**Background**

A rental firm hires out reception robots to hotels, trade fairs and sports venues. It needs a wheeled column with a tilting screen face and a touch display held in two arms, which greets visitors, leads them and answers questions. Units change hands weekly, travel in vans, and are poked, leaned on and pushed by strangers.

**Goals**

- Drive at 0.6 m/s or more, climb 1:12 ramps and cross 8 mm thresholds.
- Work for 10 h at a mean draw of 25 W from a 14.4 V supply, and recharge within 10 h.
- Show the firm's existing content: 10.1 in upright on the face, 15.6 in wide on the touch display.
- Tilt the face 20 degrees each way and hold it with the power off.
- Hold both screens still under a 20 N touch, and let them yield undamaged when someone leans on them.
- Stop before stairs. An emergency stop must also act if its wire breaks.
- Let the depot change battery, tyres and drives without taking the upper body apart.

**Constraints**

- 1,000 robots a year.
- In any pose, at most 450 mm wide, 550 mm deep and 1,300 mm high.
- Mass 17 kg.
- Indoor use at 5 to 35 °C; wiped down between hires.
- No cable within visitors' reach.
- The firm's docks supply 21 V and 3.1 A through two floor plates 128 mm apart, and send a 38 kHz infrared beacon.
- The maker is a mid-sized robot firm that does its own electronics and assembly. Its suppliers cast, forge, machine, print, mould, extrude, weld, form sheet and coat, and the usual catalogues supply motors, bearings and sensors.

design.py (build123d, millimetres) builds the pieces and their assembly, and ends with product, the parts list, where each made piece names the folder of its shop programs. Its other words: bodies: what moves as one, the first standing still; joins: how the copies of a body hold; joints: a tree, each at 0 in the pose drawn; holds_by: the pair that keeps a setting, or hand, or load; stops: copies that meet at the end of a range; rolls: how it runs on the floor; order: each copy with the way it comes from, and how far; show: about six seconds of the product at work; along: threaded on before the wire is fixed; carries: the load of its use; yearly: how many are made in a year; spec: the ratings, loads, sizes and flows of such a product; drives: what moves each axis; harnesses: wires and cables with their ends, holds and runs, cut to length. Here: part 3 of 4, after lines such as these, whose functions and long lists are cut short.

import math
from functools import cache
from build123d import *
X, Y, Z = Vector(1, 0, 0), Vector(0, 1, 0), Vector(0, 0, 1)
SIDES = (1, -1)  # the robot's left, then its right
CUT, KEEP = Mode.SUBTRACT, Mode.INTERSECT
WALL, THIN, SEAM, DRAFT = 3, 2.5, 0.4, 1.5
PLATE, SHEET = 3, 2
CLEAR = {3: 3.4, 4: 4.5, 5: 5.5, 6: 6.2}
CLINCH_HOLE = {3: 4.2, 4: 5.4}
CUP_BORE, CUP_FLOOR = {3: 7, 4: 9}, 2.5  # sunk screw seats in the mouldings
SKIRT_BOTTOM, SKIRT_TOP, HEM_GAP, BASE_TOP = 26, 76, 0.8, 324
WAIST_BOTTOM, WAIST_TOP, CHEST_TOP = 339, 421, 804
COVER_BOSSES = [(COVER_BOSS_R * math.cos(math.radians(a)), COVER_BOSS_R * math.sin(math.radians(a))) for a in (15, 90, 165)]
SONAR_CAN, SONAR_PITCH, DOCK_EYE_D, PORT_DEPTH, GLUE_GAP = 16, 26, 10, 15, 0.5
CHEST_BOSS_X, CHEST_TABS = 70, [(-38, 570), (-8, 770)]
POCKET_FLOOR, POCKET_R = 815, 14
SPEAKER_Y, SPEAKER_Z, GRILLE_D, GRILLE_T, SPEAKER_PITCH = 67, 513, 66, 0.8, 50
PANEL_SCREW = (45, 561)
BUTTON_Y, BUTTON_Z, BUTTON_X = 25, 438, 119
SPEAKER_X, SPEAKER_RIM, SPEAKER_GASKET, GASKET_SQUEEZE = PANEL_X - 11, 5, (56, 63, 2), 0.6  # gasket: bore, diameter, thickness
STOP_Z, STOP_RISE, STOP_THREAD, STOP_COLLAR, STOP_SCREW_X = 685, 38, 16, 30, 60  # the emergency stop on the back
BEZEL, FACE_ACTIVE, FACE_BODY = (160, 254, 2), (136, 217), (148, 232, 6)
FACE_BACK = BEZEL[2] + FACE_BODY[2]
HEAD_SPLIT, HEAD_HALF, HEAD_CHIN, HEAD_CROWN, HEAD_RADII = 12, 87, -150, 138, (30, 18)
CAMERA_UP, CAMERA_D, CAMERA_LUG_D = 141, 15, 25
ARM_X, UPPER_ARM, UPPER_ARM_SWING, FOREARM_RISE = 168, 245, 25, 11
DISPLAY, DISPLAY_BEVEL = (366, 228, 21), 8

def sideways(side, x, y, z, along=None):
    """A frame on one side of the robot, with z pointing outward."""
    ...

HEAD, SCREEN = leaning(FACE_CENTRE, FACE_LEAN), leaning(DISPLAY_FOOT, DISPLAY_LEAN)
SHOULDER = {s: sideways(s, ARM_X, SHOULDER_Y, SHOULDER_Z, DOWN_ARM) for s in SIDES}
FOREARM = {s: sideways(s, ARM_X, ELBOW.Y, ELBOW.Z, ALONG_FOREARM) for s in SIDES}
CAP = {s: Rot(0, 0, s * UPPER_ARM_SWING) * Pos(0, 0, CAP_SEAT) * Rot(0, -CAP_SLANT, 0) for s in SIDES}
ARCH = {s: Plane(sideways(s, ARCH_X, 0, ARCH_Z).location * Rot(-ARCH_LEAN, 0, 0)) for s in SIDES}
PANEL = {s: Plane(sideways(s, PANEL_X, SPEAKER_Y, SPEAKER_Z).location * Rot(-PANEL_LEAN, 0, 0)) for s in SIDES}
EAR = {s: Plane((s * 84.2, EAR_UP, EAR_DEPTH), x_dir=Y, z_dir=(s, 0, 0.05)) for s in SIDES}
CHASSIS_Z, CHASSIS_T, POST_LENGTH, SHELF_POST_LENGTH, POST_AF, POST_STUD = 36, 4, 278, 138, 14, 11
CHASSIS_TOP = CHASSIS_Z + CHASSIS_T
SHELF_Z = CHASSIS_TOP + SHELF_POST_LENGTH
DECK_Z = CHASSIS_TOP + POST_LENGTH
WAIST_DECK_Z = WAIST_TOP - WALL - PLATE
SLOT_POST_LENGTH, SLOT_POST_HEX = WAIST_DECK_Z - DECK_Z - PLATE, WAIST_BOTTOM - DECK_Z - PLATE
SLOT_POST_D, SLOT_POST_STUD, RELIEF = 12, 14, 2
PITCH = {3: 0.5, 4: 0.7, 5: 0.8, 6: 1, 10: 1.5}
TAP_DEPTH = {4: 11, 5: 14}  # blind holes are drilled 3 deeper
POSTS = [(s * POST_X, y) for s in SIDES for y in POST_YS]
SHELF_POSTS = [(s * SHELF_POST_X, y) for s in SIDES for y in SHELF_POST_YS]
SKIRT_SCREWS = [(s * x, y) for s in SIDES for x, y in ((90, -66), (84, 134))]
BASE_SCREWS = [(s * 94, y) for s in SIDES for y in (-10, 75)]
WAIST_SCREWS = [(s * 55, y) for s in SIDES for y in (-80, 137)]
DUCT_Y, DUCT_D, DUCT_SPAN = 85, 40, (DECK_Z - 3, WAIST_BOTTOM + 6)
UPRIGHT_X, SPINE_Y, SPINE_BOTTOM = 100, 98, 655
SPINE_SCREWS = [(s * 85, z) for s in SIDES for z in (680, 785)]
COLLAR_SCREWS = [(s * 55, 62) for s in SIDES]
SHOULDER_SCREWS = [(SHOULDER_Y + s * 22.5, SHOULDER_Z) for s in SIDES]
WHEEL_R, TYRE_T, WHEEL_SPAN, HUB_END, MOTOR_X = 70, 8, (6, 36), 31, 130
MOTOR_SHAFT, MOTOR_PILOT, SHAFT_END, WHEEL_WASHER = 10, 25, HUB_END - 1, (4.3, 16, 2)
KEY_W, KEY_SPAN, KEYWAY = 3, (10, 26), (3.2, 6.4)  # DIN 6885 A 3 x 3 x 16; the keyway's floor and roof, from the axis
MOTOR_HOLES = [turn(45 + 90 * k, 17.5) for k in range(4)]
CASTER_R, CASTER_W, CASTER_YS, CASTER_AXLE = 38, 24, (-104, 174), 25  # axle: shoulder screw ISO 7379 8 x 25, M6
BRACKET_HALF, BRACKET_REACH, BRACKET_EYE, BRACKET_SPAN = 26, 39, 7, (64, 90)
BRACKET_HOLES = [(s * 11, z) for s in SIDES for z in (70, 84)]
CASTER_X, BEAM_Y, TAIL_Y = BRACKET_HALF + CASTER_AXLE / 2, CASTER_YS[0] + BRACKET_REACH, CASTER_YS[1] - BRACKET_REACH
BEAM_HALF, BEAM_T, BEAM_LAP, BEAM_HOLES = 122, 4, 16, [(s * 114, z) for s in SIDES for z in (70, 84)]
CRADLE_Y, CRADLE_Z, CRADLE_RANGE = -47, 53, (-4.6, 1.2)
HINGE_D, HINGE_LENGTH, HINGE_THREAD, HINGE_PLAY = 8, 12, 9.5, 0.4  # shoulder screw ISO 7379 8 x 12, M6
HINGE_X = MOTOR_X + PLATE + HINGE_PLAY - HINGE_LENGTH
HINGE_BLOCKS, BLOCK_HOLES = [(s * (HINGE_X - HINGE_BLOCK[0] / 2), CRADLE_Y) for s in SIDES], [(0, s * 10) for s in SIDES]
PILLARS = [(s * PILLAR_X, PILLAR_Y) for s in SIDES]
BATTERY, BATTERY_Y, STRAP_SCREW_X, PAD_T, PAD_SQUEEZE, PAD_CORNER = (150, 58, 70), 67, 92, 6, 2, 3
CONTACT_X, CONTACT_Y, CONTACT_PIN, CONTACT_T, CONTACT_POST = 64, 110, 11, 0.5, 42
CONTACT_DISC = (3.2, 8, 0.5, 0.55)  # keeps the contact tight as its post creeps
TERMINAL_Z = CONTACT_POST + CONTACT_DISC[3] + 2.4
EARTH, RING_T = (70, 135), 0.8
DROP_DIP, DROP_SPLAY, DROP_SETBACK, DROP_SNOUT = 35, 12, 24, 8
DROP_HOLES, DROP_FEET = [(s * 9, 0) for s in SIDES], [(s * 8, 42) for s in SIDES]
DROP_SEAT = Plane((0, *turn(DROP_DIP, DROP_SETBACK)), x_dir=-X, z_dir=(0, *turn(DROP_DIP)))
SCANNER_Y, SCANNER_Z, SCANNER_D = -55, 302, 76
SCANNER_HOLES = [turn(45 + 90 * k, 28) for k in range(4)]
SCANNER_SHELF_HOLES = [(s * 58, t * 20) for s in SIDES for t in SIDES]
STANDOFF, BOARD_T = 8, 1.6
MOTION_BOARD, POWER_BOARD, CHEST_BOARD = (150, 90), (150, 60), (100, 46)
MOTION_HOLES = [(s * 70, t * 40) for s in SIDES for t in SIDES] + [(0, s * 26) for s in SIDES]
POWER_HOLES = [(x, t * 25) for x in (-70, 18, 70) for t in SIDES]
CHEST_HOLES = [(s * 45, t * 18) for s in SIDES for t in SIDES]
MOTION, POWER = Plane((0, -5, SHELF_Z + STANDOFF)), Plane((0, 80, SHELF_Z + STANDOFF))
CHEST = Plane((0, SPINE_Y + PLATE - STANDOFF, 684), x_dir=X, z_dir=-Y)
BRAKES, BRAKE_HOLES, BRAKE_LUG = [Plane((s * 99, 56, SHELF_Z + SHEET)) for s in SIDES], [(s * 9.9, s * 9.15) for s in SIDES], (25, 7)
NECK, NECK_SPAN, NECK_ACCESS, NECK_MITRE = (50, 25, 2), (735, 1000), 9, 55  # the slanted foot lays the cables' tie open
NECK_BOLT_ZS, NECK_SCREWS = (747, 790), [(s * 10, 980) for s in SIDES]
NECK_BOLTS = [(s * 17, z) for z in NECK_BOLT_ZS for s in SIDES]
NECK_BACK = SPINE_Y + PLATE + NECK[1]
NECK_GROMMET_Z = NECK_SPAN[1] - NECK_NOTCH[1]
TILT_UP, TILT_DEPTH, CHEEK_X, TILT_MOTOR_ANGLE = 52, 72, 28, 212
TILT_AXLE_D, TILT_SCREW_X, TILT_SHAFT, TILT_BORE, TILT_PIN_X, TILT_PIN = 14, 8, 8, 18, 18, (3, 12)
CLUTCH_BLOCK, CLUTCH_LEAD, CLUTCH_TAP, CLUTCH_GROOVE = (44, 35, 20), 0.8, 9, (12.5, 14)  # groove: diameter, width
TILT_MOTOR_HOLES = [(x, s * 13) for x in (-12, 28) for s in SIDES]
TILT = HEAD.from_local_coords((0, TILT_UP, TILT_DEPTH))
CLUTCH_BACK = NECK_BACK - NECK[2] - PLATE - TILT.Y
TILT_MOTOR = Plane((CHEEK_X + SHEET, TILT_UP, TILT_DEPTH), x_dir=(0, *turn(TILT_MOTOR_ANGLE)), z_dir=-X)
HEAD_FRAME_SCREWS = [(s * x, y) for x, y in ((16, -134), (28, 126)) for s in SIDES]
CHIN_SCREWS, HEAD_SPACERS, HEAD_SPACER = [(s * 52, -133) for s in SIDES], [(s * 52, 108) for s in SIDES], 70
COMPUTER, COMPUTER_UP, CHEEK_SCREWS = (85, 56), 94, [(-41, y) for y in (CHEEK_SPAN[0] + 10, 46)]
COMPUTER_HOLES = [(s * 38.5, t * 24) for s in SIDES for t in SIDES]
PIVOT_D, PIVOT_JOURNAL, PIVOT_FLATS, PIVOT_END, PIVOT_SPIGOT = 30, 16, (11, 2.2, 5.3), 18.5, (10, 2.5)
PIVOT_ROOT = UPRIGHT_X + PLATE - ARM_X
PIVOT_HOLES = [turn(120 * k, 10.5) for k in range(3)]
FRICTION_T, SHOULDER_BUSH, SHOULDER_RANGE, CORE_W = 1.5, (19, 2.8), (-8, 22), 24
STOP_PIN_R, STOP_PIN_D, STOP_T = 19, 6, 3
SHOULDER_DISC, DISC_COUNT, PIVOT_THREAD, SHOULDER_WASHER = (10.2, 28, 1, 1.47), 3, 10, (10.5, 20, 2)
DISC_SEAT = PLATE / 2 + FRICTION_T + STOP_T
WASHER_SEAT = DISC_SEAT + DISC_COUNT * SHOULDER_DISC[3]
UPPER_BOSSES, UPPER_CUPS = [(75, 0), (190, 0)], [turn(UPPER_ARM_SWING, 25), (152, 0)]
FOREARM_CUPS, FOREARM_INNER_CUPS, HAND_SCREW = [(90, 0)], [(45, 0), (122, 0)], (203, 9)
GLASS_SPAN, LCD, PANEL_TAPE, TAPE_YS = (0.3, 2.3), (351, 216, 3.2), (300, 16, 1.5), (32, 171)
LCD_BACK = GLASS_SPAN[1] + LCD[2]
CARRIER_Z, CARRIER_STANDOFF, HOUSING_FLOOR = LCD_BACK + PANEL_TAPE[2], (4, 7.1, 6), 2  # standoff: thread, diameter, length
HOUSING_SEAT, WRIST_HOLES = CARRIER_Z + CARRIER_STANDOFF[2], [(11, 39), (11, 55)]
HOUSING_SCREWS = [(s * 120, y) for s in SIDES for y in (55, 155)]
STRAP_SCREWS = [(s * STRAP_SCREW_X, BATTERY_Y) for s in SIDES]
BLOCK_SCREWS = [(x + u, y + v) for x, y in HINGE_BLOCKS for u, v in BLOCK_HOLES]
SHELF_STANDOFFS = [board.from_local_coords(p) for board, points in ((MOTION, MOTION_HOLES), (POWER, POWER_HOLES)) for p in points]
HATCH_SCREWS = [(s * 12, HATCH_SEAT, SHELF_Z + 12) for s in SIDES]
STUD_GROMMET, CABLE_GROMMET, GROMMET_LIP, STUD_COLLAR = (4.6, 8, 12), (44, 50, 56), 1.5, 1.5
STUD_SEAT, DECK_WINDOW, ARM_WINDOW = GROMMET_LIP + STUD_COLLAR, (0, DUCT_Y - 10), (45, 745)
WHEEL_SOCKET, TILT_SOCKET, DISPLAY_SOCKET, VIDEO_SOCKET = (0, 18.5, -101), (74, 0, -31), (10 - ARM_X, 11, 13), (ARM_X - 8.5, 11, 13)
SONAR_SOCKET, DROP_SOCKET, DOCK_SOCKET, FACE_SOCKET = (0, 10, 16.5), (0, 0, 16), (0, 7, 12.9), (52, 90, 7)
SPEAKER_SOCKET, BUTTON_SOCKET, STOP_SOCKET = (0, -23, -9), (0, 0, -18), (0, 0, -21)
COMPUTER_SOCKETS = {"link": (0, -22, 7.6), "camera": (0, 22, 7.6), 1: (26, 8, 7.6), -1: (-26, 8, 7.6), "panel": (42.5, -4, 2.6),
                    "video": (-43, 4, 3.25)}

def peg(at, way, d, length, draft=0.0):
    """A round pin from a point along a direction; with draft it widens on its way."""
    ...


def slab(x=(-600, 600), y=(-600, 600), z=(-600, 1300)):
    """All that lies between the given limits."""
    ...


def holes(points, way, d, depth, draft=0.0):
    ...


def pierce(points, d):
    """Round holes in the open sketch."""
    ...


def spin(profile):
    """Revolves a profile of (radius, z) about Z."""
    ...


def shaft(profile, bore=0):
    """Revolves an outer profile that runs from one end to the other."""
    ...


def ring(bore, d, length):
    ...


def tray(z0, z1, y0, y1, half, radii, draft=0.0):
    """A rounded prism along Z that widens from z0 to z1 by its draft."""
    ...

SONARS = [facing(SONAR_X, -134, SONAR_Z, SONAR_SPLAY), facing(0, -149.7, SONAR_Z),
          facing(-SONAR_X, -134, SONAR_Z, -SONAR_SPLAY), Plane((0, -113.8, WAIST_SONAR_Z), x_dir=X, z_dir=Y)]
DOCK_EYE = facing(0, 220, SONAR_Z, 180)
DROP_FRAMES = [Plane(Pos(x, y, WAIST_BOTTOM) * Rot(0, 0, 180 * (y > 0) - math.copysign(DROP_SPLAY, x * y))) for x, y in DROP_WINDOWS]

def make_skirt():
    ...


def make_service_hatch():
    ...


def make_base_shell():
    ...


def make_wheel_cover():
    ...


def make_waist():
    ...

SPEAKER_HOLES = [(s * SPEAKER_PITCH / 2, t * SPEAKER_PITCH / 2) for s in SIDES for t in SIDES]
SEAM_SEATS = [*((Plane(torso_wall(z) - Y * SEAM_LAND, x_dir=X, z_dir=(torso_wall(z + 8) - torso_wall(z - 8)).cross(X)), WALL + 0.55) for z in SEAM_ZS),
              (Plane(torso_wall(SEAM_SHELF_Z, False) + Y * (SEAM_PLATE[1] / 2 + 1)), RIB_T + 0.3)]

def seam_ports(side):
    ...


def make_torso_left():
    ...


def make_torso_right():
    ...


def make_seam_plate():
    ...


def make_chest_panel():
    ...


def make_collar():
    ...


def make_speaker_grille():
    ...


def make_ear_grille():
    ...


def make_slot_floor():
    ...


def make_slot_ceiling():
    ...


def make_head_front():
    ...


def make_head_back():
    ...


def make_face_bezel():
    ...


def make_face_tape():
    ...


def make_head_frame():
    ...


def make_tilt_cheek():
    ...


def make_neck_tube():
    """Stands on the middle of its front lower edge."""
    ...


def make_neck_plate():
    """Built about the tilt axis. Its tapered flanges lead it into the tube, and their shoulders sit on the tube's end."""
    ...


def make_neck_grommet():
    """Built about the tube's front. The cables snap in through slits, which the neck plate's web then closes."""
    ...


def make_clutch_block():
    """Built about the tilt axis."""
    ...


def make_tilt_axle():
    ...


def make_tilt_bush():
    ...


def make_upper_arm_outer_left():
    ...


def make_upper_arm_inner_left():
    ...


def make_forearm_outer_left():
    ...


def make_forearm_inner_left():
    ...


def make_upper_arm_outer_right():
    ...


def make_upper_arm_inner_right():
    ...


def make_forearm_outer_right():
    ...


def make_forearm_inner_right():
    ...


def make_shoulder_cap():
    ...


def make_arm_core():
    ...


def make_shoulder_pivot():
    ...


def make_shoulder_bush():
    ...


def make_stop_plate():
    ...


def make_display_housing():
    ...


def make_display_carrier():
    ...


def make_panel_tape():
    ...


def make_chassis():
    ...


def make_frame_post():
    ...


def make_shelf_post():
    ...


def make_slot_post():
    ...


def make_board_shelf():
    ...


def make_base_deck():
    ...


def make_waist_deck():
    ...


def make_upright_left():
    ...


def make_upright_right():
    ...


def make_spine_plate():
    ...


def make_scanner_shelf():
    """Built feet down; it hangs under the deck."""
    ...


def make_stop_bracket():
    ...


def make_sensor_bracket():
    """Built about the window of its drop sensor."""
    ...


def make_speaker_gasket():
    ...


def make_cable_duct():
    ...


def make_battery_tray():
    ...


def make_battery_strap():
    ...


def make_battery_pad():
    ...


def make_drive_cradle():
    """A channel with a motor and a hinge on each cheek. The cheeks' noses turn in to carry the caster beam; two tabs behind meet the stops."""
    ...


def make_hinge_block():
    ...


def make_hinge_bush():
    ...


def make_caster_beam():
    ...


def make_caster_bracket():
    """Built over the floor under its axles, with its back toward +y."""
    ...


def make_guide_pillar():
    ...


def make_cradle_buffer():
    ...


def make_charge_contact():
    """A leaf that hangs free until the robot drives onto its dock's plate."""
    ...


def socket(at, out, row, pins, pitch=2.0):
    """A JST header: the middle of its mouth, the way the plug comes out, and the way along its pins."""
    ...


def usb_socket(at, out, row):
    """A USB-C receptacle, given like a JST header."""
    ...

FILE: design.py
def hexagon(across, z, height, mode=Mode.ADD):
    with BuildSketch(Plane.XY.offset(z), mode=Mode.PRIVATE) as section:
        RegularPolygon(across / 2, 6, major_radius=False)
    extrude(section.sketch, height, mode=mode)


@cache
def make_screw(name):
    standard, size = name.split()[:2]
    d, length = map(float, size.lstrip("M").split("x"))
    r, height = 0.95 * d, {"ISO7380": 0.55 * d, "TAPPING": 0.83 * d, "ISO4026": 0}[standard]
    tip = [(0.3, -length), (d / 2, 0.8 * d - length)] if standard == "TAPPING" else [(0.38 * d, -length), (d / 2, 0.12 * d - length)]
    head = [(r, 0), (r, 0.3 * height), (0.8 * r, 0.7 * height), (0.45 * r, height)] if height else []
    with BuildPart() as screw:
        shaft([*tip, (d / 2, 0), *head])
        hexagon((0.6 if height else 0.5) * d, height, -0.35 * d, CUT)
    return screw.part


def make_nut(d, across, height, collar=0):
    with BuildPart() as nut:
        hexagon(across, 0, height)
        if collar:
            add(peg((0, 0, height), Z, 0.9 * across, collar))
        holes([(0, 0)], Z, d, height + collar)
    return nut.part


def make_clinch_nut(d):
    r, height = {3: (3.15, 1.5), 4: (3.95, 2)}[d]
    with BuildPart() as nut:
        shaft([(CLINCH_HOLE[d] / 2, -0.9), (CLINCH_HOLE[d] / 2, 0), (r, 0), (r, height)], d)
    return nut.part


def make_head_spacer():
    with BuildPart() as spacer:
        hexagon(5.5, 0, HEAD_SPACER)
        add(peg((0, 0, 0), -Z, 3, 5))
        holes([(0, 0, HEAD_SPACER)], -Z, 3, 8)
    return spacer.part


def make_disc_spring(bore, d, t, height):
    with BuildPart() as spring:
        spin([(bore / 2, height - t), (d / 2 - 0.6, 0), (d / 2, 0), (d / 2, t), (bore / 2 + 0.8, height), (bore / 2, height)])
    return spring.part


def make_grommet(bore, hole, flange):
    """For a hole in 3 mm sheet, whose near face is z = 0."""
    r, lip = hole / 2, hole / 2 + 0.7
    with BuildPart() as grommet:
        shaft([(r - 0.5, -PLATE - GROMMET_LIP), (lip, -PLATE), (r, -PLATE), (r, 0), (flange / 2, 0), (flange / 2, GROMMET_LIP)], bore)
    return grommet.part


def make_ball_stud():
    neck, ball = STUD_GROMMET[0] / 2, STUD_COLLAR + PLATE + 2 * GROMMET_LIP
    with BuildPart() as stud:
        shaft([(0.6, -8), (1.45, -7), (1.45, 0), (neck, 0), (neck, ball), (3, ball + 1), (3, ball + 2), (1.5, ball + 4)])
        hexagon(7, 0, STUD_COLLAR)
    return stud.part


def make_wheel_motor():
    with BuildPart() as motor:
        shaft([(16, -106), (16, -96), (17.8, -96), (17.8, -46), (21, -46), (21, 0), (MOTOR_PILOT / 2, 0), (MOTOR_PILOT / 2, 2)])
        holes([(0, 0, 2)], -Z, 15, 22)
        holes(MOTOR_HOLES, -Z, 4, 9)
        socket(WHEEL_SOCKET, Y, X, 6, 2.5)
    return motor.part


def key_body(mode=Mode.ADD):
    with BuildSketch(Plane((0, KEYWAY[0], sum(KEY_SPAN) / 2), x_dir=Z, z_dir=Y), mode=Mode.PRIVATE) as section:
        SlotOverall(KEY_SPAN[1] - KEY_SPAN[0], KEY_W)
    extrude(section.sketch, KEY_W, mode=mode)


def make_wheel_shaft():
    r, collar = MOTOR_SHAFT / 2 - 0.01, WHEEL_SPAN[0]
    with BuildPart() as output:
        shaft([(7.49, -20), (7.49, collar), (r, collar), (r, SHAFT_END - 0.5), (r - 0.5, SHAFT_END)])
        key_body(CUT)
        holes([(0, 0, SHAFT_END)], -Z, 4, TAP_DEPTH[4])
    return output.part


def make_wheel_key():
    with BuildPart() as key:
        key_body()
    return key.part


def make_wheel_hub():
    (inner, outer), r, bore = WHEEL_SPAN, WHEEL_R - TYRE_T, MOTOR_SHAFT / 2
    with BuildPart() as hub:
        spin([(bore, inner + 0.5), (bore + 0.5, inner), (12, inner), (12, HUB_END - 4), (r - 4, HUB_END - 4), (r - 4, inner), (r, inner),
              (r, outer), (r - 4, outer), (r - 4, HUB_END), (bore, HUB_END)])
        add(slab((-KEY_W / 2, KEY_W / 2), (0, KEYWAY[1])), mode=CUT)
    return hub.part


def make_tyre():
    with BuildPart() as tyre:
        shaft([(WHEEL_R, z) for z in WHEEL_SPAN], 2 * (WHEEL_R - TYRE_T))
        fillet(tyre.edges().filter_by(GeomType.CIRCLE).group_by(SortBy.RADIUS)[-1], 4)
    return tyre.part


def make_shoulder_screw(length):
    r = HINGE_D / 2 - 0.02
    with BuildPart() as screw:
        shaft([(2.4, -HINGE_THREAD), (3, 0.6 - HINGE_THREAD), (3, 0), (r, 0), (r, length), (6.5, length), (6.5, length + 5.5)])
        hexagon(4, length + 5.5, -3.3, CUT)
    return screw.part


def make_clutch_ring():
    d, width = CLUTCH_GROOVE
    with BuildPart() as band:
        add(ring(d - 0.04, TILT_AXLE_D + 0.04, width - 0.2))
        add(slab(x=(0, d), y=(-0.75, 0.75)), mode=CUT)
    return band.part


def make_tilt_shaft():
    with BuildPart() as output:
        shaft([(TILT_SHAFT / 2 - 0.01, -10), (TILT_SHAFT / 2 - 0.01, 16.5), (TILT_SHAFT / 2 - 0.5, 17)])
        holes([(0, -TILT_SHAFT / 2, CHEEK_X + SHEET - TILT_PIN_X)], Y, TILT_PIN[0], TILT_SHAFT)
    return output.part


def make_tilt_motor():
    with BuildPart() as motor:
        with BuildSketch():
            with Locations((9, 0)):
                RectangleRounded(58, 40, 8)
        extrude(amount=-26)
        add(peg((38, 0, -15), X, 24.4, 41))
        holes([(0, 0)], -Z, TILT_SHAFT, 10)
        holes(TILT_MOTOR_HOLES, -Z, 3, 6)
        socket(TILT_SOCKET, -Z, Y, 6)
    return motor.part


def make_caster_wheel():
    """A hub on two ball bearings, and two staggered rows of barrel rollers."""
    count, r, half = 8, 5.5, 10
    centre, row, hub = CASTER_R - r, CASTER_W / 2 - r, (CASTER_AXLE - HINGE_PLAY) / 2
    end = math.sqrt(CASTER_R**2 - half**2)
    with BuildPart() as roller:
        with BuildSketch():
            with BuildLine():
                ThreePointArc((-half, end), (0, CASTER_R), (half, end))
                Polyline((half, end), (half, centre), (-half, centre), (-half, end))
            make_face()
        revolve(axis=Axis((0, centre, 0), X))
    with BuildPart() as wheel:
        shaft([(6, -hub), (6, -row - 3), (centre + 1, -row - 3), (centre + 1, row + 3), (6, row + 3), (6, hub)], HINGE_D)
        add([Rot(0, 0, 180 * k / count) * Pos(0, 0, row * (-1) ** k) * roller.part for k in range(2 * count)])
    return wheel.part


def make_brake_resistor():
    reach, height = BRAKE_LUG
    with BuildPart() as resistor:
        with BuildSketch():
            Rectangle(28, 27)
            pierce(BRAKE_HOLES, CLEAR[3])
        extrude(amount=SHEET)
        add([slab((-6.5, 6.5), (-13.5, 13.5), (0, 2 * height)), peg((0, -reach, height), Y, 2.5, 2 * reach)])
    return resistor.part


def make_battery():
    with BuildPart() as pack:
        Box(*BATTERY, align=(Align.CENTER, Align.CENTER, Align.MIN))
        fillet(pack.edges(), 4)
    return pack.part


def make_scanner():
    r = SCANNER_D / 2
    with BuildPart() as scanner:
        shaft([(r, 0), (r, 20), (r - 2, 21), (r - 2, 38), (r - 5, 41)])
        holes(SCANNER_HOLES, Z, 3, 6)
    return scanner.part


def make_sonar():
    cans = [(s * SONAR_PITCH / 2, 0, 0) for s in SIDES]
    with BuildPart() as sonar:
        add([slab((-22.5, 22.5), (-10, 10), (12, 13.6)), *(peg(p, Z, SONAR_CAN, 12) for p in cans)])
        holes(cans, Z, SONAR_CAN - 3, 1)
        socket(SONAR_SOCKET, Y, X, 4)
    return sonar.part


def make_drop_sensor():
    with BuildPart() as sensor:
        add([slab((-12, 12), (-7, 7), (0, 10)), peg((0, 0, 0), -Z, DROP_SNOUT, 5)])
        holes([(0, 0, -5)], Z, 4, 0.5)
        holes(DROP_HOLES, Z, 3, 6)
        socket(DROP_SOCKET, Z, X, 3)
    return sensor.part


def make_dock_receiver():
    with BuildPart() as receiver:
        add([peg((0, 0, 0), Z, DOCK_EYE_D, 7), slab((-9, 9), (-7, 7), (7, 10))])
        socket(DOCK_SOCKET, Y, X, 3)
    return receiver.part


def make_speaker():
    with BuildPart() as speaker:
        with BuildSketch():
            RectangleRounded(SPEAKER_PITCH + 9, SPEAKER_PITCH + 9, 4)
            pierce(SPEAKER_HOLES, CLEAR[3])
        extrude(amount=-2)
        spin([(0, -12), (16, -12), (16, -6), (29, -2), (31, 0), (31, SPEAKER_RIM), (28, SPEAKER_RIM), (10, 1), (0, 3)])
        socket(SPEAKER_SOCKET, -Z, X, 2)
    return speaker.part


def make_button():
    with BuildPart() as button:
        spin([(0, -12), (6, -12), (6, 0), (10.5, 0), (10.5, 1.5), (9, 3), (7.5, 3), (7.5, 2), (7, 2), (7, 4), (0, 4.5)])
        socket(BUTTON_SOCKET, -Z, X, 2)
    return button.part


def make_stop_button():
    body, collar = STOP_THREAD / 2, STOP_COLLAR / 2
    with BuildPart() as button:
        spin([(0, -15), (body, -15), (body, 0), (collar, 0), (collar, 9), (10, 9), (10, 14), (20, 14), (20, 19), (17, 22), (9, 24), (0, 24.5)])
        socket(STOP_SOCKET, -Z, X, 4)
    return button.part


def make_camera():
    with BuildPart() as camera:
        shaft([(CAMERA_D / 2, -8), (CAMERA_D / 2, 0), (9, 0), (9, 12)])
        fillet(camera.edges().sort_by(Axis.Z)[0], 4.5)
        holes([(0, 0, -8)], Z, 4, 0.6)
    return camera.part


def make_face_display():
    width, height, thick = FACE_BODY
    with BuildPart() as panel:
        Box(width, height, thick, align=(Align.CENTER, Align.CENTER, Align.MIN))
        Box(FACE_ACTIVE[0] + 3, FACE_ACTIVE[1] + 3, 1.6, align=(Align.CENTER, Align.CENTER, Align.MAX))
        x, y, _ = FACE_SOCKET
        add(slab((x - 5, x), (y - 10, y + 10), (thick, thick + 2)))
    return panel.part


def make_computer():
    with BuildPart() as computer:
        add(make_board(COMPUTER, COMPUTER_HOLES))
        add([slab((-12, 12), (-12, 12), (BOARD_T, 5)), *(slab((x - 0.75, x + 0.75), (-12, 12), (5, 12)) for x in range(-10, 11, 5))])
        x, y, _ = COMPUTER_SOCKETS["panel"]
        add(slab((x - 5, x), (y - 10, y + 10), (BOARD_T, BOARD_T + 2)))
        for name, pins in (("link", 8), ("camera", 4), (1, 2), (-1, 2)):
            socket(COMPUTER_SOCKETS[name], Z, X, pins)
        usb_socket(COMPUTER_SOCKETS["video"], -X, Y)
    return computer.part


def make_touch_display():
    """Cover glass, panel, the driver board on its back, and a flex tail from there to each socket."""
    width, height, _ = DISPLAY
    with BuildPart() as panel:
        add(tray(*GLASS_SPAN, 3.4, height - 3.4, width / 2 - 3.4, (6.6, 6.6)))
        with Locations((0, height / 2, GLASS_SPAN[1])):
            Box(*LCD, align=(Align.CENTER, Align.CENTER, Align.MIN))
        add(slab((-36, 36), (height / 2 - 40, height / 2 + 40), (LCD_BACK, 13)))
        (x, y, z), flex = DISPLAY_SOCKET, (LCD_BACK, LCD_BACK + 0.4)
        add([slab((-10, 10), (y, height / 2), flex), slab((x, VIDEO_SOCKET[0] + 2), (y - 4.5, y + 4.5), flex)])
        add(slab((x - 2.9, x + 2.9), (y - 3.5, y + 3.5), (LCD_BACK, z - 6)))
        socket(DISPLAY_SOCKET, Z, Y, 2)
        usb_socket(VIDEO_SOCKET, Z, Y)
    return panel.part


# ---------------------------------------------------------------- circuit boards


def make_board(size, points):
    with BuildPart() as board:
        with BuildSketch():
            RectangleRounded(*size, 3)
            pierce(points, 3.2)
        extrude(amount=BOARD_T)
    return board.part


def make_motion_board():
    return make_board(MOTION_BOARD, MOTION_HOLES)


def make_power_board():
    return make_board(POWER_BOARD, POWER_HOLES)


def make_chest_board():
    return make_board(CHEST_BOARD, CHEST_HOLES)


# ---------------------------------------------------------------- where each copy stands


def at(points, way, frame=Plane.XY):
    """Places at points of a frame, each with its z along a direction of that frame."""
    return [frame.location * Plane(p, z_dir=way).location for p in points]


def level(points, z, way=Z, frame=Plane.XY):
    return at([(x, y, z) for x, y in points], way, frame)


def within(frames, points, z, way=Z):
    return [place for frame in frames for place in level(points, z, way, frame)]


def along(frames, *heights):
    return [frame.offset(z).location for frame in frames for z in heights or [0]]


DRIVES = [sideways(s, MOTOR_X, 0, WHEEL_R) for s in SIDES]
CASTERS = [sideways(s, BRACKET_HALF, y, CASTER_R) for y in CASTER_YS for s in SIDES]
CONTACTS = [(s * CONTACT_X, CONTACT_Y) for s in SIDES]
DROPS = [Plane(frame.location * DROP_SEAT.location) for frame in DROP_FRAMES]
SCANNER_SHELF = Plane((0, SCANNER_Y, DECK_Z), x_dir=X, z_dir=-Z)
SPEAKERS = [sideways(s, SPEAKER_X, SPEAKER_Y, SPEAKER_Z) for s in SIDES]
BUTTON = sideways(-1, BUTTON_X, BUTTON_Y, BUTTON_Z)
STOP_BRACKET = Plane((0, SPINE_Y + PLATE, STOP_Z), x_dir=X, z_dir=Y)
STOP_BUTTON, STOP_SCREWS = STOP_BRACKET.offset(STOP_RISE + SHEET), [(s * STOP_SCREW_X, 0) for s in SIDES]
SHOULDERS, EARS, HOME = list(SHOULDER.values()), [Plane(HEAD.location * EAR[-s].location) for s in SIDES], [Location()]
TILT_AXLE = Plane(TILT, x_dir=-Y, z_dir=-X)
NECK_GROMMET = Plane((0, SPINE_Y + PLATE, NECK_GROMMET_Z))
TILT_DRIVE = Plane(HEAD.location * TILT_MOTOR.location)
COMPUTER_SEAT = Plane(HEAD.location * Pos(0, COMPUTER_UP, HEAD_SPLIT + STANDOFF))
BATTERY_Z, FOOT_TOP, FRAME_X = CHASSIS_TOP + SHEET, WAIST_DECK_Z + 2 * PLATE, UPRIGHT_X + PLATE


def on_arms(frames, points, z, way=Z):
    return [place for s in SIDES for place in level([(x, s * y) for x, y in points], z, way, frames[s])]


def on_flanks(points, x, way=1):
    return [place for s in SIDES for place in at([(s * x, y, z) for y, z in points], X * s * way)]


def on_chest_tabs(offset, way):
    return at([(s * CHEST_BOSS_X, y + offset, z) for s in SIDES for y, z in CHEST_TABS], way)


def on_wrists(x, way):
    return [place for s in SIDES for place in at([(-s * x, y, z) for y, z in WRIST_HOLES], X * -s * way, SCREEN)]


SILVER, BLACK, ZINC = "#d2d3d5 paint", "#141416 plastic", "zinc steel"
ABS, ALLOY, BAR, STEEL = "ABS", "aluminium 5052-H32", "aluminium 6061-T6", "steel DC01"
MILD, STRONG, TURNING, ACETAL = "mild steel S235", "structural steel S355", "free-cutting steel 11SMnPb30", "acetal (POM)"

MADE = {  # material, finish, places
    "Skirt": (ABS, BLACK, HOME),
    "Base shell": (ABS, SILVER, HOME),
    "Service hatch": (ABS, SILVER, HOME),
    "Wheel cover": (ABS, SILVER, along(ARCH.values())),
    "Slot floor": (ABS, BLACK, [Pos(0, 0, BASE_TOP)]),
    "Slot ceiling": (ABS, BLACK, [Pos(0, 0, WAIST_BOTTOM)]),
    "Waist": (ABS, SILVER, HOME),
    "Torso left": (ABS, SILVER, HOME),
    "Torso right": (ABS, SILVER, HOME),
    "Seam plate": (STEEL, ZINC, along([seat for seat, _ in SEAM_SEATS], -SHEET)),
    "Chest panel": (ABS, BLACK, HOME),
    "Collar": (ABS, BLACK, HOME),
    "Speaker grille": (STEEL, "#a4a6a9 paint", along(PANEL.values(), -GRILLE_T)),
    "Speaker gasket": ("foam", "black rubber", along(SPEAKERS, SPEAKER_RIM)),
    "Head front": (ABS, SILVER, along([HEAD])),
    "Head back": (ABS, SILVER, along([HEAD])),
    "Face bezel": ("acrylic", BLACK, along([HEAD])),
    "Face tape": ("foam", "black rubber", along([HEAD], FACE_BACK)),
    "Ear grille": (STEEL, "#a4a6a9 paint", along(EARS, -GRILLE_T)),
    "Head frame": (ALLOY, "black anodised", along([HEAD])),

    "Tilt cheek": (ALLOY, "black anodised", along([HEAD])),
    "Neck tube": ("aluminium 6063-T6", "black anodised", [Pos(0, SPINE_Y + PLATE, NECK_SPAN[0])]),
    "Neck plate": (MILD, "blackened steel", [Pos(TILT)]),
    "Neck grommet": ("rubber NBR", "black rubber", along([NECK_GROMMET])),
    "Clutch block": (BAR, "black anodised", [Pos(TILT)]),
    "Tilt axle": (TURNING, "blackened steel", along([TILT_AXLE])),
    "Tilt bush": (ACETAL, "white plastic", on_flanks([(TILT.Y, TILT.Z)], CHEEK_X)),
    "Upper arm outer left": (ABS, SILVER, along([SHOULDER[1]])),
    "Upper arm inner left": (ABS, SILVER, along([SHOULDER[1]])),
    "Upper arm outer right": (ABS, SILVER, along([SHOULDER[-1]])),
    "Upper arm inner right": (ABS, SILVER, along([SHOULDER[-1]])),
    "Forearm outer left": (ABS, SILVER, along([FOREARM[1]])),
    "Forearm inner left": (ABS, SILVER, along([FOREARM[1]])),
    "Forearm outer right": (ABS, SILVER, along([FOREARM[-1]])),
    "Forearm inner right": (ABS, SILVER, along([FOREARM[-1]])),
    "Shoulder cap": (ABS, BLACK, [SHOULDER[s].location * CAP[s] for s in SIDES]),
    "Arm core": (STRONG, ZINC, along([SHOULDER[1]], 0, -2 * ARM_X)),
    "Shoulder pivot": ("aluminium 7075-T6", "aluminium", along(SHOULDERS)),
    "Shoulder bush": (ACETAL, "white plastic", along(SHOULDERS, -SHOULDER_BUSH[1] / 2)),
    "Stop plate": (STRONG, ZINC, along([SHOULDER[1]], DISC_SEAT - STOP_T, -2 * ARM_X - DISC_SEAT)),
    "Display housing": (ABS, SILVER, along([SCREEN])),
    "Display carrier": (ALLOY, "aluminium", along([SCREEN])),
    "Panel tape": ("foam", "black rubber", within([SCREEN], [(0, y) for y in TAPE_YS], LCD_BACK)),
    "Chassis": (MILD, ZINC, [Pos(0, 0, CHASSIS_Z)]),
    "Frame post": (BAR, "aluminium", level(POSTS, CHASSIS_TOP)),
    "Shelf post": (BAR, "aluminium", level(SHELF_POSTS, CHASSIS_TOP)),
    "Slot post": (BAR, "black anodised", level(POSTS, DECK_Z + PLATE)),
    "Board shelf": (ALLOY, "aluminium", [Pos(0, 0, SHELF_Z)]),
    "Base deck": (ALLOY, "aluminium", [Pos(0, 0, DECK_Z)]),
    "Waist deck": (ALLOY, "aluminium", [Pos(0, 0, WAIST_DECK_Z)]),
    "Upright left": (ALLOY, "aluminium", HOME),
    "Upright right": (ALLOY, "aluminium", HOME),
    "Spine plate": (ALLOY, "aluminium", HOME),
    "Scanner shelf": (STEEL, ZINC, along([SCANNER_SHELF])),
    "Stop bracket": (ALLOY, "aluminium", along([STOP_BRACKET])),
    "Sensor bracket": (STEEL, ZINC, along(DROP_FRAMES)),
    "Cable duct": (ABS, BLACK, [Pos(0, DUCT_Y, DUCT_SPAN[0])]),
    "Battery tray": (STEEL, ZINC, [Pos(0, BATTERY_Y, CHASSIS_TOP)]),
    "Battery strap": (STEEL, ZINC, [Pos(0, BATTERY_Y, BATTERY_Z)]),
    "Battery pad": ("foam", "black rubber", [Pos(0, BATTERY_Y, BATTERY_Z + BATTERY[2])]),
    "Drive cradle": (MILD, ZINC, HOME),
    "Hinge block": (BAR, "aluminium", level(HINGE_BLOCKS, CHASSIS_TOP)),
    "Hinge bush": (ACETAL, "white plastic", on_flanks([(CRADLE_Y, CRADLE_Z)], MOTOR_X)),
    "Caster beam": (STRONG, ZINC, along([Plane.XZ.offset(-BEAM_Y - BEAM_T)])),
    "Caster bracket": (MILD, ZINC, [Pos(0, y, 0) * Rot(0, 0, 180 * (y > 0)) for y in CASTER_YS]),
    "Guide pillar": (TURNING, "blackened steel", level(PILLARS, CHASSIS_TOP)),
    "Cradle buffer": ("rubber NBR", "black rubber", level(PILLARS, CHASSIS_TOP)),
    "Charge contact": ("phosphor bronze", "nickel", [Pos(x, y, SKIRT_BOTTOM) for x, y in CONTACTS]),
    "Motion board": ("FR4", "green plastic", along([MOTION])),
    "Power board": ("FR4", "green plastic", along([POWER])),
    "Chest board": ("FR4", "green plastic", along([CHEST])),
}

TAPPING = "TAPPING 2.9x9.5"
M3X6, M3X8, M3X20, M3X25 = (f"ISO7380 M3x{length}" for length in (6, 8, 20, 25))
M4X6, M4X8, M4X10, M4X12 = (f"ISO7380 M4x{length}" for length in (6, 8, 10, 12))
LOCKED = " with nylon locking patch"  # on all that turns or shakes; liquid thread lock would crack the shells
M5X12 = "ISO7380 M5x12" + LOCKED

STANDARD = {  # catalogue name, places
    "Motor screw": (M4X10 + LOCKED, within(DRIVES, MOTOR_HOLES, PLATE)),
    "Wheel screw": (M4X12 + LOCKED, along(DRIVES, HUB_END + WHEEL_WASHER[2])),
    "Bracket screw": (M4X8 + LOCKED, [place for y, way in ((BEAM_Y - PLATE, -Y), (TAIL_Y + PLATE, Y))
                                      for place in at([(x, y, z) for x, z in BRACKET_HOLES], way)]),
    "Beam screw": (M4X8 + LOCKED, at([(x, BEAM_Y, z) for x, z in BEAM_HOLES], -Y)),
    "Brake screw": (M3X6 + LOCKED, within(BRAKES, BRAKE_HOLES, SHEET)),
    "Block screw": (M4X12 + LOCKED, level(BLOCK_SCREWS, CHASSIS_Z, -Z)),
    "Pillar screw": (M4X12 + LOCKED, level(PILLARS, CHASSIS_Z, -Z)),
    "Post screw": (M5X12, level(POSTS, CHASSIS_Z, -Z)),
    "Shelf post screw": (M5X12, level(SHELF_POSTS, CHASSIS_Z, -Z)),
    "Earth screw": (M4X6 + LOCKED, level([EARTH], CHASSIS_TOP + RING_T)),
    "Strap screw": (M4X8 + LOCKED, level(STRAP_SCREWS, BATTERY_Z + SHEET)),
    "Sensor screw": (M3X6 + LOCKED, within(DROPS, DROP_HOLES, -SHEET, -Z)),
    "Ceiling screw": (M3X6 + LOCKED, within(DROP_FRAMES, DROP_FEET, 0, -Z)),
    "Stop bracket screw": (M4X8 + LOCKED, within([STOP_BRACKET], STOP_SCREWS, SHEET)),
    "Contact screw": (M3X25, level(CONTACTS, SKIRT_BOTTOM - CONTACT_T, -Z)),
    "Skirt screw": (M4X8 + LOCKED, level(SKIRT_SCREWS, CHASSIS_Z - CUP_FLOOR, -Z)),
    "Board screw": (M3X6, within([MOTION], MOTION_HOLES, BOARD_T) + within([POWER], POWER_HOLES, BOARD_T)),
    "Chest board screw": (M3X6, within([CHEST], CHEST_HOLES, BOARD_T)),
    "Scanner screw": (M3X6 + LOCKED, within([SCANNER_SHELF], SCANNER_HOLES, DECK_Z - SCANNER_Z + SHEET)),
    "Shelf screw": (M3X6 + LOCKED, within([SCANNER_SHELF], SCANNER_SHELF_HOLES, SHEET)),
    "Wheel cover screw": (TAPPING, within(ARCH.values(), COVER_BOSSES, -WALL, -Z)),
    "Base screw": (M4X12 + LOCKED, level(BASE_SCREWS, BASE_TOP + SHEET)),
    "Waist screw": (M4X8 + LOCKED, level(WAIST_SCREWS, WAIST_TOP)),
    "Spine screw": (M4X8 + LOCKED, at([(x, SPINE_Y + PLATE, z) for x, z in SPINE_SCREWS], Y)),
    "Neck bolt": (M4X8 + LOCKED, at([(x, SPINE_Y + PLATE + NECK[2], z) for x, z in NECK_BOLTS], Y)),
    "Neck screw": (M4X6 + LOCKED, at([(x, NECK_BACK, z) for x, z in NECK_SCREWS], Y)),
    "Collar screw": (M4X8 + LOCKED, level(COLLAR_SCREWS, POCKET_FLOOR)),
    "Hatch screw": (M3X8, at([Vector(p) + Y * CUP_FLOOR for p in HATCH_SCREWS], Y)),
    "Speaker screw": (TAPPING, within(SPEAKERS, SPEAKER_HOLES, -2, -Z)),
    "Torso screw": (M3X20, on_flanks(SHOULDER_SCREWS, FRAME_X + 15.5)),
    "Flank screw": (M3X8, on_flanks([PANEL_SCREW], FRAME_X + CUP_FLOOR)),
    "Seam screw": (M3X6 + LOCKED, [place for s in SIDES for point, way, _ in seam_ports(s) for place in at([point], -way)]),
    "Pivot screw": (M4X12 + LOCKED, within(SHOULDERS, PIVOT_HOLES, PIVOT_ROOT - PLATE, -Z)),
    "Core screw": (TAPPING, on_arms(SHOULDER, UPPER_BOSSES, PLATE / 2)),
    "Upper arm screw": (M3X6, on_arms(SHOULDER, UPPER_CUPS, PLATE / 2 + CUP_FLOOR)),
    "Forearm screw": (M3X6, on_arms(FOREARM, FOREARM_CUPS, PLATE / 2 + CUP_FLOOR)),
    "Forearm inner screw": (M3X6, on_arms(FOREARM, FOREARM_INNER_CUPS, -PLATE / 2 - CUP_FLOOR, -Z)),
    "Hand screw": (TAPPING, on_arms(FOREARM, [HAND_SCREW], -CUP_FLOOR, -Z)),
    "Wrist screw": (M4X12, on_wrists(ARM_X - PLATE / 2 - SHEET, -1)),
    "Display screw": (M4X6 + LOCKED, within([SCREEN], HOUSING_SCREWS, HOUSING_SEAT + HOUSING_FLOOR)),
    "Tilt motor screw": (M3X6 + LOCKED, within([TILT_DRIVE], TILT_MOTOR_HOLES, SHEET)),
    "Clutch screw": (M4X10 + LOCKED, at([TILT + (s * TILT_SCREW_X, CLUTCH_BACK + PLATE, 0) for s in SIDES], Y)),
    "Head frame screw": (TAPPING, within([HEAD], HEAD_FRAME_SCREWS, HEAD_SPLIT + SHEET)),
    "Cheek screw": (M3X6 + LOCKED, within([HEAD], CHEEK_SCREWS, HEAD_SPLIT + 2 * SHEET)),
    "Computer screw": (M3X6, within([COMPUTER_SEAT], COMPUTER_HOLES, BOARD_T)),
    "Chin screw": (TAPPING, within([HEAD], CHIN_SCREWS, HEAD_SPLIT + CUP_FLOOR)),
    "Head screw": (M3X8, within([HEAD], HEAD_SPACERS, HEAD_SPLIT + SHEET + HEAD_SPACER + CUP_FLOOR)),
    "Caster nut": ("ISO4032 M6", within(CASTERS, [(0, 0)], -PLATE, -Z)),
    "Brake nut": ("CLINCH M3", within(BRAKES, BRAKE_HOLES, -SHEET, -Z)),
    "Shoulder washer": ("ISO7089 M10", along(SHOULDERS, WASHER_SEAT)),
    "Shoulder nut": ("ISO4035 M10" + LOCKED, along(SHOULDERS, WASHER_SEAT + SHOULDER_WASHER[2])),
    "Shelf nut": ("ISO7040 M5", level(SHELF_POSTS, SHELF_Z + SHEET)),
    "Stop bracket nut": ("CLINCH M4", within([STOP_BRACKET], STOP_SCREWS, -PLATE, -Z)),
    "Wrist nut": ("ISO10511 M4", on_wrists(ARM_X + PLATE / 2, 1)),
    "Post nut": ("ISO7040 M5", level(POSTS, FOOT_TOP)),
    "Neck nut": ("CLINCH M4", at([(x, SPINE_Y, z) for x, z in NECK_BOLTS], -Y)),
    "Contact nut": ("ISO4032 M3", level(CONTACTS, CONTACT_POST + CONTACT_DISC[3])),
    "Terminal nut": ("ISO4032 M3", level(CONTACTS, TERMINAL_Z + RING_T)),
    "Stop pin": ("ISO2338 6x8", within(SHOULDERS, [(-STOP_PIN_R, 0)], -PLATE / 2)),
    "Base deck nut": ("CLINCH M4", level(BASE_SCREWS, DECK_Z, -Z)),
    "Waist deck nut": ("CLINCH M4", level(WAIST_SCREWS, WAIST_DECK_Z, -Z)),
    "Spine nut": ("CLINCH M4", at([(x, SPINE_Y - PLATE, z) for x, z in SPINE_SCREWS], -Y)),
    "Collar nut": ("CLINCH M4", level(COLLAR_SCREWS, POCKET_FLOOR - WALL - PLATE, -Z)),
    "Hatch nut": ("CLINCH M3", at([Vector(p) - Y * SHEET for p in HATCH_SCREWS], -Y)),
    "Torso nut": ("CLINCH M3", on_flanks(SHOULDER_SCREWS + [PANEL_SCREW], UPRIGHT_X, -1)),
    "Head frame nut": ("CLINCH M3", within([HEAD], HEAD_SPACERS + CHEEK_SCREWS, HEAD_SPLIT, -Z)),
    "Shelf standoff": ("STANDOFF M3x8", at([p - Z * STANDOFF for p in SHELF_STANDOFFS], Z)),
    "Spine standoff": ("STANDOFF M3x8", within([CHEST], CHEST_HOLES, -STANDOFF)),
    "Carrier standoff": ("STANDOFF M4x6", within([SCREEN], HOUSING_SCREWS, CARRIER_Z)),
    "Computer standoff": ("STANDOFF M3x8", within([COMPUTER_SEAT], COMPUTER_HOLES, -STANDOFF)),
}


def thread(d, start, end, points=((0, 0),), male=False, pitch=None):
    return [{"male": male, "d": d, "pitch": pitch or PITCH[d], "from": [x, y, start], "to": [x, y, end]} for x, y in points]


WHEEL_MOTOR = ("DC planetary gear motor 42 mm, 12 V 20 W brushed with suppressor, 27:1, 100 rpm, 1.5 N m, Hall encoder, "
               "keyed shaft in two ball bearings for 200 N radial")
WHEEL = "drive wheel 140 x 30, polyurethane on aluminium, bore 10 H7 with keyway, 80 kg"
HEAD_MOTOR = ("DC gear motor 370 with self-locking worm, 12 V 4 W brushed with suppressor, 1000:1, 6 rpm, 1.5 N m, Hall encoder, "
              "58 x 40 gearbox with steel gears that bear 10 N m at rest, cross-drilled 8 mm shaft")

UNITS = {  # catalogue name, finish, grams, places
    "Wheel gearmotor": (WHEEL_MOTOR, "steel", 520, along(DRIVES)),
    "Wheel gearmotor shaft": (WHEEL_MOTOR, "steel", 48, along(DRIVES)),
    "Wheel hub": (WHEEL, "aluminium", 255, along(DRIVES)),
    "Tyre": (WHEEL, "black rubber", 115, along(DRIVES)),
    "Tilt gearmotor": (HEAD_MOTOR, "steel", 260, along([TILT_DRIVE])),
    "Tilt gearmotor shaft": (HEAD_MOTOR, "steel", 11, [TILT_AXLE.offset(CHEEK_X + SHEET).location * Rot(0, 180, 0)]),
    "Caster wheel": ("omni wheel 76 x 24, two rows of polyurethane rollers, two ball bearings of bore 8, 25 kg", "black rubber", 85,
                     along(CASTERS, CASTER_AXLE / 2)),
    "Caster axle": ("shoulder screw ISO 7379 8 x 25, M6" + LOCKED, "blackened steel", 17, along(CASTERS)),
    "Brake resistor": ("wirewound resistor in an aluminium housing, 47 ohm, rated for 25 W", "aluminium", 14, along(BRAKES)),
    "Wheel key": ("parallel key DIN 6885 A 3 x 3 x 16", "steel", 1, along(DRIVES)),
    "Wheel washer": ("shaft end washer 4.3 x 16 x 2", ZINC, 3, along(DRIVES, HUB_END)),
    "Hinge screw": ("shoulder screw ISO 7379 8 x 12, M6" + LOCKED, "blackened steel", 12, on_flanks([(CRADLE_Y, CRADLE_Z)], HINGE_X)),
    "Clutch ring": ("torque-limiting tolerance ring, split, for a 14 mm bore, slips at 6 N m", "steel", 1, along([TILT_AXLE], 0.1 - CLUTCH_GROOVE[1] / 2)),
    "Tilt pin": ("spring pin ISO 8752 3 x 12", "blackened steel", 0.4, within([TILT_AXLE], [(0, -TILT_PIN[1] / 2)], TILT_PIN_X, Y)),
    "Friction washer": ("friction washer 16.2 x 30 x 1.5, clutch lining", "#5a4632 plastic", 2, along(SHOULDERS, -PLATE / 2 - FRICTION_T, PLATE / 2)),
    "Disc spring": ("disc spring DIN 2093 28 x 10.2 x 1, free height 1.9", "blackened steel", 4,
                    [frame.offset(DISC_SEAT + (k + k % 2) * SHOULDER_DISC[3]).location * Rot(180 * k, 0, 0) for frame in SHOULDERS for k in range(DISC_COUNT)]),
    "Contact disc spring": ("disc spring DIN 2093 8 x 3.2 x 0.5, free height 0.7", "blackened steel", 0.2, level(CONTACTS, CONTACT_POST)),
    "Ball stud": ("panel ball stud 6 mm, with a 2.9 mm thread-forming shank", ZINC, 2, on_chest_tabs(-STUD_SEAT, Y)),
    "Stud grommet": ("rubber socket for a 6 mm ball stud, 8 mm hole", "black rubber", 0.5, on_chest_tabs(0, -Y)),
    "Cable grommet": ("rubber grommet for a 50 mm hole", "black rubber", 5,
                      level([DECK_WINDOW], WAIST_DECK_Z + PLATE) + on_flanks([ARM_WINDOW], UPRIGHT_X, -1)),
    "Head spacer": ("hexagon spacer M3 x 70, male-female", "brass", 14, within([HEAD], HEAD_SPACERS, HEAD_SPLIT + SHEET)),
    "Battery": ("lithium-ion battery 4S6P 18650, 14.4 V 20 Ah, with protection board and thermistor", "#2457a6 plastic", 1300, [Pos(0, BATTERY_Y, BATTERY_Z)]),
    "Laser scanner": ("360 degree laser scanner, 12 m, 5 V 2 W, with lead", BLACK, 190, [Pos(0, SCANNER_Y, SCANNER_Z)]),
    "Sonar": ("ultrasonic range sensor, two 16 mm cans, 3.3 V", "#3a3a3c plastic", 9, along(SONARS)),
    "Drop sensor": ("time-of-flight drop sensor, 2 degree beam, 2 m, 100 Hz, 5 V, 3.3 V output", BLACK, 4, along(DROPS)),
    "Dock receiver": ("infrared beacon receiver, 38 kHz, 3.3 V", BLACK, 3, along([DOCK_EYE])),
    "Speaker": ("speaker 63 mm, 4 ohm 5 W, with JST PH socket", BLACK, 110, along(SPEAKERS)),
    "Stop button": ("emergency stop button, 40 mm mushroom, 16 mm hole, twist to release, two normally closed contacts, 30 V 1 A, with JST PH socket",
                    "#c0281e plastic", 25, along([STOP_BUTTON])),
    "Stop button nut": ("panel nut for 16 mm buttons, 19 across flats", "chrome", 3, along([STOP_BUTTON], -SHEET - 3)),
    "Power button": ("latching push switch M12, 36 V 2 A, with JST PH socket", "chrome", 12, along([BUTTON])),
    "Button nut": ("panel nut for 12 mm buttons, 14 across flats", "chrome", 1, along([BUTTON], -WALL - 3)),
    "Face display": ("10.1 in touch LCD panel, 800 x 1280, 3 W", "#5c8fdc plastic", 230, along([HEAD], BEZEL[2])),
    "Computer": ("Android computer board, quad-core 1.8 GHz, 4 GB, Wi-Fi with aerials, accelerometer, audio amplifier, USB-C with DisplayPort, 9 to 24 V 6 W",
                 "green plastic", 70, along([COMPUTER_SEAT])),
    "Camera": ("USB camera module, wide angle, 5 V, with lead", BLACK, 8, within([HEAD], [(0, CAMERA_UP)], 2)),
    "Microphone": ("electret microphone 10 mm in a rubber boot, with lead", "black rubber", 2, along(EARS, -GRILLE_T - 5)),
    "Touch display": ("15.6 in LCD panel with bonded touch glass and driver board, DisplayPort and touch by USB-C, 9 to 24 V 8 W",
                      "#08080a plastic", 850, along([SCREEN])),
}

THREADS = {
    "Wheel gearmotor": thread(4, 0, -9, MOTOR_HOLES),
    "Wheel gearmotor shaft": thread(4, SHAFT_END, SHAFT_END - TAP_DEPTH[4]),
    "Hinge screw": thread(6, 0, -HINGE_THREAD, male=True),
    "Drop sensor": thread(3, 0, 6, DROP_HOLES),
    "Tilt gearmotor": thread(3, 0, -6, TILT_MOTOR_HOLES),
    "Caster axle": thread(6, 0, -HINGE_THREAD, male=True),
    "Head spacer": thread(3, 0, -5, male=True) + thread(3, HEAD_SPACER, HEAD_SPACER - 8),
    "Laser scanner": thread(3, 0, 6, SCANNER_HOLES),
    "Stop button": thread(STOP_THREAD, 0, -15, male=True, pitch=1),
    "Stop button nut": thread(STOP_THREAD, 0, 3, pitch=1),
    "Power button": thread(12, 0, -12, male=True, pitch=0.75),
    "Button nut": thread(12, 0, 3, pitch=0.75),
    "Ball stud": thread(2.9, 0, -8, male=True, pitch=-1.1),
    "Frame post": thread(5, 0, TAP_DEPTH[5]) + thread(5, POST_LENGTH + RELIEF, POST_LENGTH + POST_STUD, male=True),
    "Slot post": thread(5, 0, TAP_DEPTH[5]) + thread(5, SLOT_POST_LENGTH + RELIEF, SLOT_POST_LENGTH + SLOT_POST_STUD, male=True),
}
PLACES = {name: row[-1] for name, row in (MADE | STANDARD | UNITS).items()}


def placed(name, piece):
    return [place * piece for place in PLACES[name]]


def screws(name):
    return placed(name, make_screw(STANDARD[name][0]))


if __name__ == "__main__":
    assembly = Compound(children=[
        *placed("Skirt", make_skirt()),  # Skirt
        *placed("Base shell", make_base_shell()),  # Base shell
        *placed("Service hatch", make_service_hatch()),  # Service hatch
        *placed("Wheel cover", make_wheel_cover()),  # Wheel cover
        *placed("Slot floor", make_slot_floor()),  # Slot floor
        *placed("Slot ceiling", make_slot_ceiling()),  # Slot ceiling
        *placed("Waist", make_waist()),  # Waist
        *placed("Torso left", make_torso_left()),  # Torso left
        *placed("Torso right", make_torso_right()),  # Torso right
        *placed("Seam plate", make_seam_plate()),  # Seam plate
        *placed("Chest panel", make_chest_panel()),  # Chest panel
        *placed("Collar", make_collar()),  # Collar
        *placed("Speaker grille", make_speaker_grille()),  # Speaker grille
        *placed("Speaker gasket", make_speaker_gasket()),  # Speaker gasket
        *placed("Head front", make_head_front()),  # Head front
        *placed("Head back", make_head_back()),  # Head back
        *placed("Face bezel", make_face_bezel()),  # Face bezel
        *placed("Face tape", make_face_tape()),  # Face tape
        *placed("Ear grille", make_ear_grille()),  # Ear grille
        *placed("Head frame", make_head_frame()),  # Head frame
        *placed("Tilt cheek", make_tilt_cheek()),  # Tilt cheek
        *placed("Neck tube", make_neck_tube()),  # Neck tube
        *placed("Neck plate", make_neck_plate()),  # Neck plate
        *placed("Neck grommet", make_neck_grommet()),  # Neck grommet
        *placed("Clutch block", make_clutch_block()),  # Clutch block
        *placed("Tilt axle", make_tilt_axle()),  # Tilt axle
        *placed("Tilt bush", make_tilt_bush()),  # Tilt bush
        *placed("Upper arm outer left", make_upper_arm_outer_left()),  # Upper arm outer left
        *placed("Upper arm inner left", make_upper_arm_inner_left()),  # Upper arm inner left
        *placed("Upper arm outer right", make_upper_arm_outer_right()),  # Upper arm outer right
        *placed("Upper arm inner right", make_upper_arm_inner_right()),  # Upper arm inner right
        *placed("Forearm outer left", make_forearm_outer_left()),  # Forearm outer left
        *placed("Forearm inner left", make_forearm_inner_left()),  # Forearm inner left
        *placed("Forearm outer right", make_forearm_outer_right()),  # Forearm outer right
        *placed("Forearm inner right", make_forearm_inner_right()),  # Forearm inner right
        *placed("Shoulder cap", make_shoulder_cap()),  # Shoulder cap
        *placed("Arm core", make_arm_core()),  # Arm core
        *placed("Shoulder pivot", make_shoulder_pivot()),  # Shoulder pivot
        *placed("Shoulder bush", make_shoulder_bush()),  # Shoulder bush
        *placed("Stop plate", make_stop_plate()),  # Stop plate
        *placed("Display housing", make_display_housing()),  # Display housing
        *placed("Display carrier", make_display_carrier()),  # Display carrier
        *placed("Panel tape", make_panel_tape()),  # Panel tape
        *placed("Chassis", make_chassis()),  # Chassis
        *placed("Frame post", make_frame_post()),  # Frame post
        *placed("Shelf post", make_shelf_post()),  # Shelf post
        *placed("Slot post", make_slot_post()),  # Slot post
        *placed("Board shelf", make_board_shelf()),  # Board shelf
        *placed("Base deck", make_base_deck()),  # Base deck
        *placed("Waist deck", make_waist_deck()),  # Waist deck
        *placed("Upright left", make_upright_left()),  # Upright left
        *placed("Upright right", make_upright_right()),  # Upright right
        *placed("Spine plate", make_spine_plate()),  # Spine plate
        *placed("Scanner shelf", make_scanner_shelf()),  # Scanner shelf
        *placed("Stop bracket", make_stop_bracket()),  # Stop bracket
        *placed("Sensor bracket", make_sensor_bracket()),  # Sensor bracket
        *placed("Cable duct", make_cable_duct()),  # Cable duct
        *placed("Battery tray", make_battery_tray()),  # Battery tray
        *placed("Battery strap", make_battery_strap()),  # Battery strap
        *placed("Battery pad", make_battery_pad()),  # Battery pad
        *placed("Drive cradle", make_drive_cradle()),  # Drive cradle
        *placed("Hinge block", make_hinge_block()),  # Hinge block
        *placed("Hinge bush", make_hinge_bush()),  # Hinge bush
        *placed("Caster beam", make_caster_beam()),  # Caster beam
        *placed("Caster bracket", make_caster_bracket()),  # Caster bracket
        *placed("Guide pillar", make_guide_pillar()),  # Guide pillar
        *placed("Cradle buffer", make_cradle_buffer()),  # Cradle buffer
        *placed("Charge contact", make_charge_contact()),  # Charge contact
        *placed("Motion board", make_motion_board()),  # Motion board
        *placed("Power board", make_power_board()),  # Power board
        *placed("Chest board", make_chest_board()),  # Chest board
        *placed("Wheel gearmotor", make_wheel_motor()),  # Wheel gearmotor
        *placed("Wheel gearmotor shaft", make_wheel_shaft()),  # Wheel gearmotor shaft
        *placed("Wheel hub", make_wheel_hub()),  # Wheel hub
        *placed("Tyre", make_tyre()),  # Tyre
        *placed("Tilt gearmotor", make_tilt_motor()),  # Tilt gearmotor
        *placed("Tilt gearmotor shaft", make_tilt_shaft()),  # Tilt gearmotor shaft
        *placed("Brake resistor", make_brake_resistor()),  # Brake resistor
        *placed("Caster axle", make_shoulder_screw(CASTER_AXLE)),  # Caster axle
        *placed("Caster wheel", make_caster_wheel()),  # Caster wheel
        *placed("Wheel key", make_wheel_key()),  # Wheel key
        *placed("Hinge screw", make_shoulder_screw(HINGE_LENGTH)),  # Hinge screw
        *placed("Clutch ring", make_clutch_ring()),  # Clutch ring
        *placed("Tilt pin", ring(1.8, TILT_PIN[0] + 0.04, TILT_PIN[1])),  # Tilt pin
        *placed("Wheel washer", ring(*WHEEL_WASHER)),  # Wheel washer
        *placed("Friction washer", ring(PIVOT_JOURNAL + 0.2, PIVOT_D, FRICTION_T)),  # Friction washer
        *placed("Disc spring", make_disc_spring(*SHOULDER_DISC)),  # Disc spring
        *placed("Contact disc spring", make_disc_spring(*CONTACT_DISC)),  # Contact disc spring
        *placed("Ball stud", make_ball_stud()),  # Ball stud
        *placed("Stud grommet", make_grommet(*STUD_GROMMET)),  # Stud grommet
        *placed("Cable grommet", make_grommet(*CABLE_GROMMET)),  # Cable grommet
        *placed("Head spacer", make_head_spacer()),  # Head spacer
        *placed("Battery", make_battery()),  # Battery
        *placed("Laser scanner", make_scanner()),  # Laser scanner
        *placed("Sonar", make_sonar()),  # Sonar
        *placed("Drop sensor", make_drop_sensor()),  # Drop sensor
        *placed("Dock receiver", make_dock_receiver()),  # Dock receiver
        *placed("Speaker", make_speaker()),  # Speaker
        *placed("Stop button", make_stop_button()),  # Stop button
        *placed("Stop button nut", make_nut(STOP_THREAD, 19, 3)),  # Stop button nut
        *placed("Power button", make_button()),  # Power button
        *placed("Button nut", make_nut(12, 14, 3)),  # Button nut
        *placed("Face display", make_face_display()),  # Face display
        *placed("Computer", make_computer()),  # Computer
        *placed("Camera", make_camera()),  # Camera
        *placed("Microphone", ring(0, 10, 5)),  # Microphone
        *placed("Touch display", make_touch_display()),  # Touch display
        *screws("Motor screw"),  # Motor screw
        *screws("Wheel screw"),  # Wheel screw
        *screws("Bracket screw"),  # Bracket screw
        *screws("Beam screw"),  # Beam screw
        *screws("Brake screw"),  # Brake screw
        *screws("Block screw"),  # Block screw
        *screws("Pillar screw"),  # Pillar screw
        *screws("Post screw"),  # Post screw
        *screws("Shelf post screw"),  # Shelf post screw
        *screws("Earth screw"),  # Earth screw
        *screws("Strap screw"),  # Strap screw
        *screws("Sensor screw"),  # Sensor screw
        *screws("Ceiling screw"),  # Ceiling screw
        *screws("Stop bracket screw"),  # Stop bracket screw
        *screws("Contact screw"),  # Contact screw
        *screws("Skirt screw"),  # Skirt screw
        *screws("Board screw"),  # Board screw
        *screws("Chest board screw"),  # Chest board screw
        *screws("Scanner screw"),  # Scanner screw
        *screws("Shelf screw"),  # Shelf screw
        *screws("Wheel cover screw"),  # Wheel cover screw
        *screws("Base screw"),  # Base screw
        *screws("Waist screw"),  # Waist screw
        *screws("Spine screw"),  # Spine screw
        *screws("Neck bolt"),  # Neck bolt
        *screws("Neck screw"),  # Neck screw
        *screws("Collar screw"),  # Collar screw
        *screws("Hatch screw"),  # Hatch screw
        *screws("Speaker screw"),  # Speaker screw
        *screws("Torso screw"),  # Torso screw
        *screws("Flank screw"),  # Flank screw
        *screws("Seam screw"),  # Seam screw
        *screws("Pivot screw"),  # Pivot screw
        *screws("Core screw"),  # Core screw
        *screws("Upper arm screw"),  # Upper arm screw
        *screws("Forearm screw"),  # Forearm screw
        *screws("Forearm inner screw"),  # Forearm inner screw
        *screws("Hand screw"),  # Hand screw
        *screws("Wrist screw"),  # Wrist screw
        *screws("Display screw"),  # Display screw
        *screws("Tilt motor screw"),  # Tilt motor screw
        *screws("Clutch screw"),  # Clutch screw
        *screws("Head frame screw"),  # Head frame screw
        *screws("Cheek screw"),  # Cheek screw
        *screws("Computer screw"),  # Computer screw
        *screws("Chin screw"),  # Chin screw
